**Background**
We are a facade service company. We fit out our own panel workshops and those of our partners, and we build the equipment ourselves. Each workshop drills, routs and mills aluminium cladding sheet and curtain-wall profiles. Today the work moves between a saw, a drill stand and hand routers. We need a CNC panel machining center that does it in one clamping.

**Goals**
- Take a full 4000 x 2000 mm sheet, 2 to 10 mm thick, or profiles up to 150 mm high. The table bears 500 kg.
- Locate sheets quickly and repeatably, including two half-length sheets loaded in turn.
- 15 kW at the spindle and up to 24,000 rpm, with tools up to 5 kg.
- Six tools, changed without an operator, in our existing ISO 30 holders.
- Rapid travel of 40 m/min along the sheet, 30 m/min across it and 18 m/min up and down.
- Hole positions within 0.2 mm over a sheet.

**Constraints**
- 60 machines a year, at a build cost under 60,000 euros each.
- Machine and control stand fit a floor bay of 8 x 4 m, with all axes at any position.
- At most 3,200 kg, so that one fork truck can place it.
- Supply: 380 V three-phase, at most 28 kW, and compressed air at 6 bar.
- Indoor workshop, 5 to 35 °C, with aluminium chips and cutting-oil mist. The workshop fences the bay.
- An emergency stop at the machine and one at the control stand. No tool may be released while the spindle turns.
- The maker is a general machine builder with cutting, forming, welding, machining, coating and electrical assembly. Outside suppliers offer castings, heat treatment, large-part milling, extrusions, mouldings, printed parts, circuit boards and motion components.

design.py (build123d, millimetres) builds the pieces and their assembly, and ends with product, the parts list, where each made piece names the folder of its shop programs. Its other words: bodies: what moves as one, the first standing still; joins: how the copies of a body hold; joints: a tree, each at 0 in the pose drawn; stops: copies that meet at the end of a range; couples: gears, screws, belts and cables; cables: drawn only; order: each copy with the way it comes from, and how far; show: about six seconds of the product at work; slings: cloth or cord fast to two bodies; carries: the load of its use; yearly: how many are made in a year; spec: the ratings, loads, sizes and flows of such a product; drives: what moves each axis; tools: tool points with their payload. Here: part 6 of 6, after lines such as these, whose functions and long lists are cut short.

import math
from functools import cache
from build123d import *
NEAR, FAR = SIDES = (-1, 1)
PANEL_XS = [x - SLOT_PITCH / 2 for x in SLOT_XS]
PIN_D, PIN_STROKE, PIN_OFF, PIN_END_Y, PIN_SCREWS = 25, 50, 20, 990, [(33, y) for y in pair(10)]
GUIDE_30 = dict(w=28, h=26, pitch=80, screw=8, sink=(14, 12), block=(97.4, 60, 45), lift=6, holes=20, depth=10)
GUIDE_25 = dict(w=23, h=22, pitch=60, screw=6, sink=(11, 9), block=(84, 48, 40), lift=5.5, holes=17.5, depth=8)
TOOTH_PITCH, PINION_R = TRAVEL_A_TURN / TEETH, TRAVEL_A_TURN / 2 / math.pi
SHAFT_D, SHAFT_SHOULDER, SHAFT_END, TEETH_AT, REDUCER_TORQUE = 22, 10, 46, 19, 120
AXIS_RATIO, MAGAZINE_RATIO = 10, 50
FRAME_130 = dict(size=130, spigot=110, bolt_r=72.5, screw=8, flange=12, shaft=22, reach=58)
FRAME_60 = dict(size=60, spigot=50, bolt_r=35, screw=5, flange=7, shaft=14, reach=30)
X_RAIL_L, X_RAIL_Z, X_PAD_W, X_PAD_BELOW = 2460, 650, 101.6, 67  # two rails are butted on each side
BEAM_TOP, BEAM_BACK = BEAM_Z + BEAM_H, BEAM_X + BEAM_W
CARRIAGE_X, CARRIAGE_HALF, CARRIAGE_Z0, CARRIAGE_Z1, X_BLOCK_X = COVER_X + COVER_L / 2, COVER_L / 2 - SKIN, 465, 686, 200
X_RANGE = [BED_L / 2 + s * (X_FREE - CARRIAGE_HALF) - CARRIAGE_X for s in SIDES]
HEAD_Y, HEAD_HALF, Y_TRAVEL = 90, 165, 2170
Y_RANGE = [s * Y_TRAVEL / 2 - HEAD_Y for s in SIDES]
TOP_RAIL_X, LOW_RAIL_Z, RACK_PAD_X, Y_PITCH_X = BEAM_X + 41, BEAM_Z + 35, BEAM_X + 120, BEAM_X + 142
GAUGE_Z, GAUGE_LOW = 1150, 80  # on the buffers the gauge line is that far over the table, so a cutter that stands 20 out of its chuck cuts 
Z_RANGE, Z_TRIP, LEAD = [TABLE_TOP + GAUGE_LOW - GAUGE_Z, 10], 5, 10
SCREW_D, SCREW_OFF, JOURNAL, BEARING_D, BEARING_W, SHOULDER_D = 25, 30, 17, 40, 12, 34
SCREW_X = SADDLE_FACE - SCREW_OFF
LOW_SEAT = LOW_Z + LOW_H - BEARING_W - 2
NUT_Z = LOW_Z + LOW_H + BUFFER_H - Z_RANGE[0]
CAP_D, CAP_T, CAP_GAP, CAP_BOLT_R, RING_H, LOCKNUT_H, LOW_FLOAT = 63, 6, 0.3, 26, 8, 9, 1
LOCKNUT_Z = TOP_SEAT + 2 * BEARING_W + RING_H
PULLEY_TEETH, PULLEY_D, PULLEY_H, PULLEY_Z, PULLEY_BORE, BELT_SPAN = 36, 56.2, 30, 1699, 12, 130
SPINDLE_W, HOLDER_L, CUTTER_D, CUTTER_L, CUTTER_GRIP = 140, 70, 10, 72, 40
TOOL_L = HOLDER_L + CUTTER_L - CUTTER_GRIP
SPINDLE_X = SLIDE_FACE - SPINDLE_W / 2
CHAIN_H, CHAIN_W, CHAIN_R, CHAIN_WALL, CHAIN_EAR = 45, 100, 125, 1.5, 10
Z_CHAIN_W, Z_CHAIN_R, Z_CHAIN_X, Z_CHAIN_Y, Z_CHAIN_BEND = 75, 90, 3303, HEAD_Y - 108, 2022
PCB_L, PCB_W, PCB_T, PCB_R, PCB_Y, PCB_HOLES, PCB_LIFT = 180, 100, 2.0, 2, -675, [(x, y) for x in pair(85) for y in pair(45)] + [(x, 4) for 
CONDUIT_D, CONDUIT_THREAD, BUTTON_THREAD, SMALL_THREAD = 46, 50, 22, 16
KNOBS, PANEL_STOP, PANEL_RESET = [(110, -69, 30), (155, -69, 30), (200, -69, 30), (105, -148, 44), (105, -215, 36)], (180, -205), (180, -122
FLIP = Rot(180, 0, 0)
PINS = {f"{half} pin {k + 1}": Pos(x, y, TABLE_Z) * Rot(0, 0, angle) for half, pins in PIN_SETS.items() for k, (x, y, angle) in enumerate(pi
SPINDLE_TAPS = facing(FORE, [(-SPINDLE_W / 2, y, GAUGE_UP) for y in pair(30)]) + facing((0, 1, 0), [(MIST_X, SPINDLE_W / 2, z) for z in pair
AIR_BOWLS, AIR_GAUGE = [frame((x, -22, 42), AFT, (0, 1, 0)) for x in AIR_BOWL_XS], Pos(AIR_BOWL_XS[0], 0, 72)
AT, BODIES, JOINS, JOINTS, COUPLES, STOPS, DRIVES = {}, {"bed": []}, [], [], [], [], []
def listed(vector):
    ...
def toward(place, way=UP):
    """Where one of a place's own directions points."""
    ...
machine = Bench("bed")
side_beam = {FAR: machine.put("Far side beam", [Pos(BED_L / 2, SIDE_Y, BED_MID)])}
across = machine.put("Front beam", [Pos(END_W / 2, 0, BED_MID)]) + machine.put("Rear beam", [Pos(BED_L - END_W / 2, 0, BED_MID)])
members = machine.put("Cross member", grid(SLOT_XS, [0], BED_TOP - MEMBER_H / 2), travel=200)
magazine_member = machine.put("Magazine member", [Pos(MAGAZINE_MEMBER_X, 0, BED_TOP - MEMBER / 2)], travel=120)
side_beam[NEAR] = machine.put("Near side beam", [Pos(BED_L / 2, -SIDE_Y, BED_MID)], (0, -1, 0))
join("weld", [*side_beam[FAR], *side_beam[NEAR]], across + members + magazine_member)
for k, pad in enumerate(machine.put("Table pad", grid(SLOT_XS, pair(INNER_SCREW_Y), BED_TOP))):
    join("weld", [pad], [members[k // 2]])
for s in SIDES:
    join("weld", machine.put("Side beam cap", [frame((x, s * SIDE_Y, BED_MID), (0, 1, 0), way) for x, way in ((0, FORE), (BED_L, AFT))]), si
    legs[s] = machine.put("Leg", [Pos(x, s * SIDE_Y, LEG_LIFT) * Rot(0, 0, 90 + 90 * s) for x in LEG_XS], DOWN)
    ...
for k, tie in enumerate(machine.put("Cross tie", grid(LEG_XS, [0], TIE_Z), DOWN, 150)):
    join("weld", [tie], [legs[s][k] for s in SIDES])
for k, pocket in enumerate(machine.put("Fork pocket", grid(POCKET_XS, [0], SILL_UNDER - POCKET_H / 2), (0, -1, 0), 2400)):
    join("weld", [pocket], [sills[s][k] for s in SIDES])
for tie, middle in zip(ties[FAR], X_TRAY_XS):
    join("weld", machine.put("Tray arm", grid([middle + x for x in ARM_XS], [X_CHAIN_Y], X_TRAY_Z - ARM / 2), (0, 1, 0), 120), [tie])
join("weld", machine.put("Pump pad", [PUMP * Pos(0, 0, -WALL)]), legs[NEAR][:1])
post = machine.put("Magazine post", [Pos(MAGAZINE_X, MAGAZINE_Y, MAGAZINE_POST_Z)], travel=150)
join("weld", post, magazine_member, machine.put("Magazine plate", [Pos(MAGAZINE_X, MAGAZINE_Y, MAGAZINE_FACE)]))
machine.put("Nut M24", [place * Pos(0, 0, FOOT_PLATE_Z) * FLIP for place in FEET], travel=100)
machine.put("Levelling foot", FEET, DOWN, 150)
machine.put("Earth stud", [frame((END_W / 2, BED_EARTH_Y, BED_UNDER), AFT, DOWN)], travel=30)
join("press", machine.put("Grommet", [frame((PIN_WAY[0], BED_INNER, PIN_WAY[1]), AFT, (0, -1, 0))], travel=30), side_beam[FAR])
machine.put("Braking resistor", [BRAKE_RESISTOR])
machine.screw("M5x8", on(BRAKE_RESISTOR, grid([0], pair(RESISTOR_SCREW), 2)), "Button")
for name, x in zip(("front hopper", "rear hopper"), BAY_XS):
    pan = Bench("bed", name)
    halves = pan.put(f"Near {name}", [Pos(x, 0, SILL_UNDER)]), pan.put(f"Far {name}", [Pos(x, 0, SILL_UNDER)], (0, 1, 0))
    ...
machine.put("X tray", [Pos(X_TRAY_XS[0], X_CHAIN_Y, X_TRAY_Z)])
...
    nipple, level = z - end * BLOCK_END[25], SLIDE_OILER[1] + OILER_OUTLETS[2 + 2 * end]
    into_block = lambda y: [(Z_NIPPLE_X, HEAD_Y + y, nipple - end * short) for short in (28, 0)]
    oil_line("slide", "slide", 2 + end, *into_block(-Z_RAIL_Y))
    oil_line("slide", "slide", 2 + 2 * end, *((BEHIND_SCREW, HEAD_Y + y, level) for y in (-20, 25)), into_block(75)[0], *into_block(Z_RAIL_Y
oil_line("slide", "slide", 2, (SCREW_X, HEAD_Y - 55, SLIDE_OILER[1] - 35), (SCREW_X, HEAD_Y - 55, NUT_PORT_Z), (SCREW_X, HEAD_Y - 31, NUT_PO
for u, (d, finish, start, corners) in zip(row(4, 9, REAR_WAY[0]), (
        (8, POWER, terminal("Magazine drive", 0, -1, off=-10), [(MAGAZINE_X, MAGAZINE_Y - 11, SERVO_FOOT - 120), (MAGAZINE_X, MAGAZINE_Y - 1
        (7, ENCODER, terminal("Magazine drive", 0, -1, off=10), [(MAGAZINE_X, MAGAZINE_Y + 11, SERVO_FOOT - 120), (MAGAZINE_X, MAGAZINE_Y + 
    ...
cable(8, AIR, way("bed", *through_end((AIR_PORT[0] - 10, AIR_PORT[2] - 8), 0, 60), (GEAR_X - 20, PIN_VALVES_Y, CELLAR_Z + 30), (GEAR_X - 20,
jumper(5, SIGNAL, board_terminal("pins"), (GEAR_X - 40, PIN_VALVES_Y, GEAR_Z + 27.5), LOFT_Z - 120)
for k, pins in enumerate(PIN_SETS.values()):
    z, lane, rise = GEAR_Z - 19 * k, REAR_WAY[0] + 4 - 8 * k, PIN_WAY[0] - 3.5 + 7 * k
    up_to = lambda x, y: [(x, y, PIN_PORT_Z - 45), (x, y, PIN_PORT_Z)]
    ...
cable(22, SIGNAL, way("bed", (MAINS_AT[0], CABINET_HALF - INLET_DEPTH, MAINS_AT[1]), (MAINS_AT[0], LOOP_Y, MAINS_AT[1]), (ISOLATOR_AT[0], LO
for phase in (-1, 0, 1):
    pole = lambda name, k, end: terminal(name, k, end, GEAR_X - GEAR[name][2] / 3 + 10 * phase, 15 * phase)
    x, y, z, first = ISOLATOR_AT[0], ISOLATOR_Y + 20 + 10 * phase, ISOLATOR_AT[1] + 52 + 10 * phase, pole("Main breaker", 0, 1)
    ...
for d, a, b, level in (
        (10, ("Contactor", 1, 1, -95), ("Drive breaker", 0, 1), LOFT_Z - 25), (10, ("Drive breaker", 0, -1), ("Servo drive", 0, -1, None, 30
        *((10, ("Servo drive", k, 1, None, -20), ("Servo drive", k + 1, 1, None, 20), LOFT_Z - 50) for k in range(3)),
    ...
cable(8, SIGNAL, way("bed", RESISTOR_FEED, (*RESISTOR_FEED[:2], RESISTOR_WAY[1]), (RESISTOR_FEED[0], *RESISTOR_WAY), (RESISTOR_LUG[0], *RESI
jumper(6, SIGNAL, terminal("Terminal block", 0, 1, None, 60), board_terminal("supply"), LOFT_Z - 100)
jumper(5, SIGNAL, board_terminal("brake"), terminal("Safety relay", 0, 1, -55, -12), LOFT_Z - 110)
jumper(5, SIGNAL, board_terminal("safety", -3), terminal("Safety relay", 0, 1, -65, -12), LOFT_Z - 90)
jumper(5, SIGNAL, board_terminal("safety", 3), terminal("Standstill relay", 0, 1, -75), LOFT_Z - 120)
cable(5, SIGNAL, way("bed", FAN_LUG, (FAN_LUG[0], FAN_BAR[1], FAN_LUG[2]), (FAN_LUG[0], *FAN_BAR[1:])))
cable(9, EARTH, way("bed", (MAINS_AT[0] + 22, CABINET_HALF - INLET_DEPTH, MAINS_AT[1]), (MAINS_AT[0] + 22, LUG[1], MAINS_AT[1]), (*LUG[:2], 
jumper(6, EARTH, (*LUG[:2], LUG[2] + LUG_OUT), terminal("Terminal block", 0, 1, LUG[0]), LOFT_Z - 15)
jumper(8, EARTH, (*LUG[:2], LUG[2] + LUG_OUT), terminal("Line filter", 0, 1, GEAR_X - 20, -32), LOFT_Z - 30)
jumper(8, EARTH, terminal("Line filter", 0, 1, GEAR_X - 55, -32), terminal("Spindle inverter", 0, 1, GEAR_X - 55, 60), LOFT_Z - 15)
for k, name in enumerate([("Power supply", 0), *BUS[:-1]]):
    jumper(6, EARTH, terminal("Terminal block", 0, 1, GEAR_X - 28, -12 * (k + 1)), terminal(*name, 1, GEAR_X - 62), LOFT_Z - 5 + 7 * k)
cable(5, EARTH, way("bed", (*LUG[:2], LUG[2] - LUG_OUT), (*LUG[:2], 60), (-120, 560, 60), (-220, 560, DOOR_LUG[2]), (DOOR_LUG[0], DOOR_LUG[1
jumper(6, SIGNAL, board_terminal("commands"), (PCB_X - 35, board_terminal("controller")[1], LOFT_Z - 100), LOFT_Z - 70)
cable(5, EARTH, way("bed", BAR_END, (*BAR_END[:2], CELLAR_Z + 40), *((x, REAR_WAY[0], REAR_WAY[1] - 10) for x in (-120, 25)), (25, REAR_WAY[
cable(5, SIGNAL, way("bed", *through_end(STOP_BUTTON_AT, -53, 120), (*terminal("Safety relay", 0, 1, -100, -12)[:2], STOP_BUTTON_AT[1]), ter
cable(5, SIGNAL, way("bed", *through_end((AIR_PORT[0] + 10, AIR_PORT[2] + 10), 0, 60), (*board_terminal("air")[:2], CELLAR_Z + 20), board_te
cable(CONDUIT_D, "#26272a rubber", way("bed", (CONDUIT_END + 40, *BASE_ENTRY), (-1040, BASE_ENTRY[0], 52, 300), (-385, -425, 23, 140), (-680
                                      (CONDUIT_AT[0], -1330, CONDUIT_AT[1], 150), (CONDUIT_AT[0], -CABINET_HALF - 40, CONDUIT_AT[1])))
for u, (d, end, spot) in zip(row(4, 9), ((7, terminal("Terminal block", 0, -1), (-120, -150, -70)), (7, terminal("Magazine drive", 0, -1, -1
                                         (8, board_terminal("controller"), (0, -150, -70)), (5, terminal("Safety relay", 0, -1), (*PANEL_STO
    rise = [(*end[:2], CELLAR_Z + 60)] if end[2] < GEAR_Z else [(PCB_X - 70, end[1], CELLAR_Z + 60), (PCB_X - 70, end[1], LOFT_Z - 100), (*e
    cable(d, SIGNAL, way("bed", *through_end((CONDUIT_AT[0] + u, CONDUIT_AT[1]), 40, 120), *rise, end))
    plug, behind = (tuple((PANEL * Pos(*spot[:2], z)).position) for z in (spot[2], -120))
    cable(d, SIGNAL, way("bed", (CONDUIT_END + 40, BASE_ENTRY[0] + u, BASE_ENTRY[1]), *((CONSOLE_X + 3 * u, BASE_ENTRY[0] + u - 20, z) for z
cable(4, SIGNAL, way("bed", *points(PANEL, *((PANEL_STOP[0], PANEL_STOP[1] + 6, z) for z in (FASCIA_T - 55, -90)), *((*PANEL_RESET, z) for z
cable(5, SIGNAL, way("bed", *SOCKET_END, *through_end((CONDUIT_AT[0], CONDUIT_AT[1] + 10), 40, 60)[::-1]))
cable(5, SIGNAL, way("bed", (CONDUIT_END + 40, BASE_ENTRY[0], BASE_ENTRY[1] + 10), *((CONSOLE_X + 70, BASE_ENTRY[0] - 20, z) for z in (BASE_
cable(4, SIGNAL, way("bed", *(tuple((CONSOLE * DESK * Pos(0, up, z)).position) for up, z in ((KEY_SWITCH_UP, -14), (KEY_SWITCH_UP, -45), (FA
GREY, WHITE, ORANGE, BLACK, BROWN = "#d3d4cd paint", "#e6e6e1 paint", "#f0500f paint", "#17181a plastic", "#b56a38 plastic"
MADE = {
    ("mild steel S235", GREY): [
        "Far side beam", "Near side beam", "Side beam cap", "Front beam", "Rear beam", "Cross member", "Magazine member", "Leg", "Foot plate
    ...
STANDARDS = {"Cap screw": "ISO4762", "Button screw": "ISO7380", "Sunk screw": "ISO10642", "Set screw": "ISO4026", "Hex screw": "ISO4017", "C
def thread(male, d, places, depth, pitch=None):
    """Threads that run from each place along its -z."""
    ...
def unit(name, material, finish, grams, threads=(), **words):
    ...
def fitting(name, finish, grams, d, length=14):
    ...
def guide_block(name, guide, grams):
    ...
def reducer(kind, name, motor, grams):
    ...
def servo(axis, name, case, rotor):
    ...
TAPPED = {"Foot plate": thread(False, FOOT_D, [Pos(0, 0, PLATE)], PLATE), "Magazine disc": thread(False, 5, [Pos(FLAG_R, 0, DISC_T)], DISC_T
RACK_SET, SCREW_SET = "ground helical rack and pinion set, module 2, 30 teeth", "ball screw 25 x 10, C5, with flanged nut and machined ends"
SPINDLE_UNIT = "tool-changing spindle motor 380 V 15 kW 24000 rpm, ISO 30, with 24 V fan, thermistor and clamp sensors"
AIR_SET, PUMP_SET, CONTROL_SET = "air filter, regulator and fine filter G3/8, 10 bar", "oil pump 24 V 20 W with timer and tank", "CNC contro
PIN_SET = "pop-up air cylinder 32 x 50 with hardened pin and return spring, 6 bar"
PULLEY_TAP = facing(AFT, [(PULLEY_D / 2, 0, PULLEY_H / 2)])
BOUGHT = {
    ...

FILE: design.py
    "Standoff": unit("hexagon spacer M3 x 10, male and female", "brass C360", "brass", 2, thread(True, 3, [Pos()], 6) + thread(False, 3, [Pos(0, 0, PCB_LIFT)], 7)),
    "X rail": unit("profile rail HGR30 x 2460, ground for butting", "bearing steel 100Cr6", "#33343c paint", 11000), "Y rail": unit("profile rail HGR30 x 2520", "bearing steel 100Cr6", "#33343c paint", 11300),
    "Z rail": unit("profile rail HGR25 x 640", "bearing steel 100Cr6", "steel", 2050),
    "Guide block 30": guide_block("linear guide block HGH30CA, preloaded, with wipers", GUIDE_30, 880), "Guide block 25": guide_block("linear guide block HGH25CA, preloaded, with wipers", GUIDE_25, 510),
    "X rack": unit(RACK_SET, "steel C45", "blackened steel", 6000), "Y rack": unit(RACK_SET, "steel C45", "blackened steel", 4800), "Pinion": unit(RACK_SET, "case-hardening steel 16MnCr5", "steel", 500),
    **reducer("Axis", f"planetary reducer 90 mm, {AXIS_RATIO}:1, {REDUCER_TORQUE} N m", FRAME_130, 2700), **reducer("Magazine", f"planetary reducer 90 mm, {MAGAZINE_RATIO}:1, {REDUCER_TORQUE} N m", FRAME_60, 2600),
    **servo("X", "AC servo motor 400 V 1.3 kW, 8.3 N m, 3000 rpm, with absolute encoder", 5200, 1900), **servo("Y", "AC servo motor 400 V 0.85 kW, 5.4 N m, 3000 rpm, with absolute encoder", 4100, 1400),
    **servo("Z", "AC servo motor 400 V 0.85 kW, 5.4 N m, 3000 rpm, with absolute encoder and 24 V spring brake", 5600, 1900), **servo("Magazine", "AC servo motor 400 V 400 W, 1.27 N m, 3000 rpm, with encoder", 900, 300),
    "Ball screw": unit(SCREW_SET, "bearing steel 100Cr6", "steel", 2500, thread(True, JOURNAL, [Pos(0, 0, PULLEY_Z - LOW_SEAT)], PULLEY_Z - LOCKNUT_Z + 3, 1)),
    "Ball nut": unit(SCREW_SET, "bearing steel 100Cr6", "steel", 600),
    "Low bearing inner ring": {"bought": "BEARING 6203"}, "Low bearing outer ring": {"bought": "BEARING 6203"},
    "Thrust bearing inner ring": unit("angular-contact ball bearing 7203 B, 17 x 40 x 12", "bearing steel 100Cr6", "steel", 22),
    "Thrust bearing outer ring": unit("angular-contact ball bearing 7203 B, 17 x 40 x 12", "bearing steel 100Cr6", "steel", 43),
    "Locknut": unit("bearing locknut M17 x 1 with its own locking screw", "steel C45", "steel", 24, thread(False, JOURNAL, [Pos(0, 0, LOCKNUT_H)], LOCKNUT_H, 1)),
    "Screw pulley": unit("timing pulley HTD 5M, 36 teeth, bore 12 with keyway", "aluminium 6061-T6", "aluminium", 180, thread(False, 5, PULLEY_TAP, (PULLEY_D - PULLEY_BORE) / 2 - 2.5)),
    "Motor pulley": unit("timing pulley HTD 5M, 36 teeth, bore 22 with keyway", "aluminium 6061-T6", "aluminium", 160, thread(False, 5, PULLEY_TAP, (PULLEY_D - FRAME_130["shaft"]) / 2 - 3)),
    "Belt": unit("timing belt HTD 440-5M-25", "rubber CR", "black rubber", 40),
    "Home switch": unit("inductive proximity sensor 24 V, PNP, break contact, 8 mm, sensing upward", "PBT-GF30", "#e8a80c plastic", 40),
    "Magazine switch": unit("inductive proximity sensor 24 V, PNP, 8 mm, sensing at its end", "PBT-GF30", "#e8a80c plastic", 40),

    **{f"{axis} carrier": unit(f"cable carrier {CHAIN_H} x {width}, radius {radius}", "PA6", BLACK, grams, flexible=True)
       for axis, width, radius, grams in (("X", CHAIN_W, CHAIN_R, 1100), ("Y", CHAIN_W, CHAIN_R, 750), ("Z", Z_CHAIN_W, Z_CHAIN_R, 330))},
    "Spindle housing": unit(SPINDLE_UNIT, "aluminium 6061-T6", "#202226 paint", 21000, thread(False, 4, SPINDLE_TAPS, 12)),
    "Spindle nose": unit(SPINDLE_UNIT, "steel C45", "chrome", 2700), "Spindle shaft": unit(SPINDLE_UNIT, "alloy steel 42CrMo4", "steel", 7800),
    "Tool holder": unit("collet chuck ISO 30 ER32 with clamp nut and pull stud", "case-hardening steel 16MnCr5", "blackened steel", 800), "Cutter": unit(f"end mill DIN 6527 L {CUTTER_D} x {CUTTER_L}, two flutes", "tool steel O1", "steel", 40),
    "Purge gauge": unit("purge air regulator with gauge, 4 bar", "aluminium 6061-T6", "chrome", 140), "Mist nozzle": unit("mist nozzle with jointed spout", "aluminium 6061-T6", "chrome", 90),
    "Pin cylinder": unit(PIN_SET, "aluminium 6063-T6", "aluminium", 420), "Locating pin": unit(PIN_SET, "stainless steel 420", "steel", 400),
    "Valve block": unit("three solenoid valves 24 V 2.5 W on a manifold", "aluminium 6061-T6", "aluminium", 450), "Tool setter": unit("tool length sensor 24 V", "stainless steel 304", "steel", 500),
    "Main breaker": unit("moulded-case circuit breaker 400 V 50 A, three poles", "PBT-GF30", "#3b3d42 plastic", 900), "Line filter": unit("line filter 400 V 55 A", "galvanised steel DX51D", "zinc steel", 2000),
    "Spindle breaker": unit("circuit breaker 400 V C40, three poles", "PBT-GF30", "#c9cbc8 plastic", 360),
    "Drive breaker": unit("circuit breaker 400 V C16, three poles", "PBT-GF30", "#c9cbc8 plastic", 360), "Control breaker": unit("circuit breaker 400 V C4, two poles", "PBT-GF30", "#c9cbc8 plastic", 240),
    "Contactor": unit("contactor 400 V 50 A with mirror contact, coil 24 V", "PBT-GF30", "#c9cbc8 plastic", 900), "Spindle inverter": unit("frequency inverter 400 V 15 kW 32 A with fan, safe torque off and thermistor input", "PC-ABS V0", "#2b2d31 plastic", 5500),
    "Braking resistor": unit("braking resistor 32 ohm 1000 W with thermostat", "aluminium 6063-T6", "aluminium", 3200), "Servo drive": unit("servo drive 400 V 1.5 kW, 5.4 A, 17 A peak, with fan and safe torque off", "PC-ABS V0", "#2b2d31 plastic", 2300),
    "Magazine drive": unit("servo drive 400 V 400 W, 1.9 A, 5.5 A peak, with safe torque off", "PC-ABS V0", "#2b2d31 plastic", 1000), "Power supply": unit("power supply 400 V to 24 V 20 A with fuse", "aluminium 5052-H32", "aluminium", 1200),
    "Safety relay": unit("two-channel safety relay 24 V with instant and 5 s delayed contacts, watched reset and feedback loop", "PA6 V0", "#e8c20c plastic", 350),
    "Standstill relay": unit("two-channel sensorless standstill monitor 24 V", "PA6 V0", "#e8c20c plastic", 330), "Terminal block": unit("terminal strip 24 ways with earth bar; six ways are fuse terminals, 4 A slow", "PA6 V0", "#8b8e92 plastic", 350),
    "Stop button": fitting("emergency stop button 24 V, two break contacts", "#e2380f plastic", 80, BUTTON_THREAD, 30), "Stop legend": unit("emergency stop collar", "PVC", "#ecd41c plastic", 14),
    "Isolator": fitting("isolator switch 400 V 63 A", "#c9cbc8 plastic", 250, BUTTON_THREAD, 50), "Key switch": fitting("key switch 24 V", BLACK, 40, SMALL_THREAD),
    "Reset button": fitting("push button 24 V, one make contact", BLACK, 30, BUTTON_THREAD, 30),
    "Handwheel socket": fitting("capped socket for a handwheel", BLACK, 25, SMALL_THREAD), "Bulkhead": fitting("bulkhead gland M16", BLACK, 12, SMALL_THREAD),
    "Air coupling": fitting("self-sealing air coupling", BLACK, 30, SMALL_THREAD),
    "Conduit gland": fitting("conduit gland M50", BLACK, 70, CONDUIT_THREAD), "Mains inlet": unit("mains inlet plug IEC 60309, 400 V 63 A, five poles", "PA6 V0", "#b8251c plastic", 600),
    "Earth stud": unit("earth stud M6 with toothed washer, nuts and ring lugs", "brass C360", "brass", 25, thread(True, 6, [Pos()], 8)),
    "Fan": unit("exhaust filter fan 24 V 45 W, 300 m3/h, with guard", "ABS V0", "#c9cbc8 plastic", 1900), "Inlet filter": unit("louvred inlet with filter mat", "ABS V0", "#c9cbc8 plastic", 200),
    "Cable entry": unit("split cable entry frame with clamping inserts", "PA6", BLACK, 90),
    "Air unit": unit(AIR_SET, "aluminium A380", "#17181a paint", 900, thread(False, 36, [place * FLIP for place in AIR_BOWLS], 10, 1.5) + thread(False, 10, [AIR_GAUGE], 10, 1)),
    "Air bowl": unit(AIR_SET, "PC", "#f1f1ec plastic", 50, thread(True, 36, [Pos(0, 0, 8)], 8, 1.5)), "Air gauge": unit(AIR_SET, "stainless steel 304", "chrome", 50, thread(True, 10, [Pos()], 8, 1)),
    "Air valve": unit("dump valve 24 V 4 W with pressure switch", "aluminium A380", "#17181a paint", 1100),
    "Oil pump": unit(PUMP_SET, "aluminium A380", "#22202e paint", 1200), "Oil tank": unit(PUMP_SET, "PC", "#a8503a plastic", 300), "Oil manifold": unit("oil metering manifold", "brass C360", "brass", 200),
    "Door lock": unit("captive wing screw M6", "zinc", "chrome", 30, thread(True, 6, [Pos()], 14)),
    "Controller": unit(CONTROL_SET, "aluminium 5052-H32", "#3a3c42 paint", 7000), "Keys": unit(CONTROL_SET, "silicone", "#dcdcd6 plastic", 350), "Screen": unit(CONTROL_SET, "PC", "#5d5a68 plastic", 175),
    **{f"Knob {d}": unit(CONTROL_SET, "ABS", BLACK, d // 2) for x, y, d in KNOBS},
    "Keyboard": unit("cordless keyboard with its cells", "ABS", BLACK, 450), "Mouse": unit("cordless mouse with its cell", "ABS", BLACK, 90),
}

# What a motor gives at its joint: torque, ratio, efficiency, and the radius or lead that turns it into force. The drives hold a geared servo's peak to its reducer's torque
RACK_PULL, RACK_PEAK, SCREW_PULL = AXIS_RATIO * 0.95 * 1000 / PINION_R, REDUCER_TORQUE * 1000 / PINION_R, 0.85 * 2000 * math.pi / LEAD

product = {
    "name": "CNC panel machining center",
    "yearly": 60,
    "pieces": {
        **{name: {"folder": name.lower().replace(" ", "_"), "material": material, "finish": finish, **({"threads": TAPPED[name]} if name in TAPPED else {})}
           for (material, finish), names in MADE.items() for name in names},
        **{name: {"bought": f"{STANDARDS[kind]} {size}"} for name in AT for kind, _, size in [name.rpartition(" ")] if kind in STANDARDS},
        **BOUGHT},
    "bodies": BODIES,
    "joins": JOINS,
    "joints": [
        {"name": "X", "type": "slide", "on": "bed", "moves": "gantry", "at": [CARRIAGE_X, 0, X_RAIL_Z], "axis": [1, 0, 0], "range": listed(X_RANGE)},
        {"name": "Y", "type": "slide", "on": "gantry", "moves": "saddle", "at": [TOP_RAIL_X, HEAD_Y, BEAM_TOP], "axis": [0, 1, 0], "range": Y_RANGE},
        {"name": "Z", "type": "slide", "on": "saddle", "moves": "slide", "at": [SCREW_X, HEAD_Y, NUT_Z], "axis": [0, 0, 1], "range": Z_RANGE},
        {"name": "spindle", "type": "hinge", "on": "slide", "moves": "spindle", "at": listed(GAUGE.position), "axis": [0, 0, -1]},
        {"name": "magazine", "type": "hinge", "on": "bed", "moves": "magazine", "at": listed(MAGAZINE.position), "axis": toward(MAGAZINE)},
        *JOINTS],
    "stops": [{"joint": joint, "at": round(at, 4), "between": [moving, buffer]} for joint, ends, movers, buffers in (
        ("X", X_RANGE, ["Carriage plate-1"] * 2, x_buffers[NEAR]), ("Y", Y_RANGE, ["Top plate-1"] * 2, y_buffers), ("Z", Z_RANGE, ["Nut housing-1", spacers[0]], [low_buffers[0], top_buffers[0]]))
        for at, moving, buffer in zip(ends, movers, buffers)] + STOPS,
    "couples": COUPLES,
    "slings": [["X carrier-1", "bed", "gantry"], ["Y carrier-1", "gantry", "saddle"], ["Z carrier-1", "saddle", "slide"]],  # link chains that roll
    "drives": [
        {"joint": "X", "by": ["X servo case-1", "X servo rotor-1"], "rated": round(2 * 8.3 * RACK_PULL), "peak": round(2 * RACK_PEAK), "speed": 667},  # the far column has a second servo, counted here
        {"joint": "Y", "by": ["Y servo case-1", "Y servo rotor-1"], "rated": round(5.4 * RACK_PULL), "peak": round(RACK_PEAK), "speed": 500},
        {"joint": "Z", "by": ["Z servo case-1", "Z servo rotor-1"], "rated": round(5.4 * SCREW_PULL), "peak": round(14 * SCREW_PULL), "speed": 300, "brake": True},
        {"joint": "spindle", "by": ["Spindle housing-1", "Spindle shaft-1"], "rated": 6, "peak": 9, "speed": 144000},
        {"joint": "magazine", "by": ["Magazine servo case-1", "Magazine servo rotor-1"], "rated": 55, "peak": REDUCER_TORQUE, "speed": 180},
        *DRIVES],
    "tools": [{"on": "Spindle shaft-1", "at": [SPINDLE_X, HEAD_Y, GAUGE_Z - TOOL_L], "payload_kg": 5}],

    # 380 V three-phase, 45 A on 16 mm2 (good for 68 A): mains inlet, isolator, 50 A breaker, 55 A filter, two 50 A contactors in series. By a 40 A breaker it feeds the 32 A inverter
    #   (spindle motor on four single cores of 6 mm2, thermistor on a pair of its own, braking resistor and its thermostat outside the cabinet), and by a 16 A breaker the four 17 A peak servo drives
    #   (near X, far X, Y, Z; 4 x 1.5 mm2 each) and the magazine's 5.5 A peak drive (4 x 0.75 mm2); each motor has an encoder lead back to its drive. Ahead of the contactors a 4 A breaker feeds the power supply.
    # 24 V, 20 A, from the power supply by the terminal block, with a 4 A fuse for each branch: controller 2.5 A, contactor coils and relays 1.3 A, oil pump 0.8 A, cabinet fan 1.9 A, spindle fan 2.5 A on a lead of its own, interface board 1.5 A.
    # The board's outputs work the Z brake (0.5 A, through a delayed contact of the safety relay, the Z drive's brake contact and a pair in its power lead), the dump valve, the three head valves and the two pin valves.
    #   Its inputs take the seven home and limit switches (both ends of X, Y and Z, and the far column's home), the magazine's switch, the tool setter, the spindle's clamped and released sensors,
    #   the air pressure switch and the states of both relays, all at 24 V. The controller reaches it, and the bus that runs from drive to drive and on to the inverter, through the conduit.
    # Both stop buttons lie in the safety relay's two channels. Its instant contacts order a quick stop of the inverter (the spindle brakes in 3 s) and of all drives, and cut SAFE, the 24 V of every valve:
    #   the dump valve vents the air and the pins sink. After 5 s its delayed contacts take the torque off, drop both contactors and cut the Z brake. Only the reset button starts it again, and only if both contactors have opened.
    # The tool release valve takes its 24 V, STILL, from SAFE through the standstill relay, so neither a wrong output nor a chafed lead can open the drawbar while the spindle turns.
    # The earth runs from the inlet to the cabinet's stud, and from there to the door, on 16 mm2 to filter and inverter, and to the earth bar. The bar earths the bed and, on 10 mm2, each drive and the power supply;
    #   gantry, head and console take it from the earth cores of their leads.
    # The cabinet loses 850 W. The fan draws 250 m3/h in low at the back and out high at the far end, so the inside stays 8 K over the room.
    # Air, 6 to 8 bar: inlet, filters, dump valve, then the head's valves (release, purge, and mist by the mist unit, which has its own cutting oil), the pins' valves and the blow gun's coupling.
    # Way oil: timed pump, manifold and four distributors, which meter it to the twelve guide blocks, the ball nut and the felt wicks of the three pinions.
    "cables": CABLES,
    "order": machine.steps,
    "show": [
        {"move": {"X": -900, "Y": -450, "Z": -200, "spindle": 1440, "magazine": 120, **{pin: PIN_STROKE for pin in PINS}}, "seconds": 2.2},
        {"move": {"Z": -305, "spindle": 2160, **{pin: 0 for pin in PINS}}, "seconds": 0.6},
        {"move": {"Y": -50, "spindle": 3240}, "seconds": 0.9, "steady": True},
        {"move": {"X": -400, "spindle": 4320, "magazine": 240}, "seconds": 1.0, "steady": True},
        {"move": {"Y": -400, "spindle": 5400}, "seconds": 0.8, "steady": True},
        {"move": {"Z": -200, "spindle": 5760}, "seconds": 0.4},
        {"move": {"X": 0, "Y": 0, "Z": 0, "magazine": 360}, "seconds": 1.3}],
    "carries": [{"on": [f"Table panel-{k + 1}" for k in range(len(PANEL_XS))], "newtons": 5000}],
    "spec": {"grams": 2500000, "volts": 380, "watts": 28000},
}
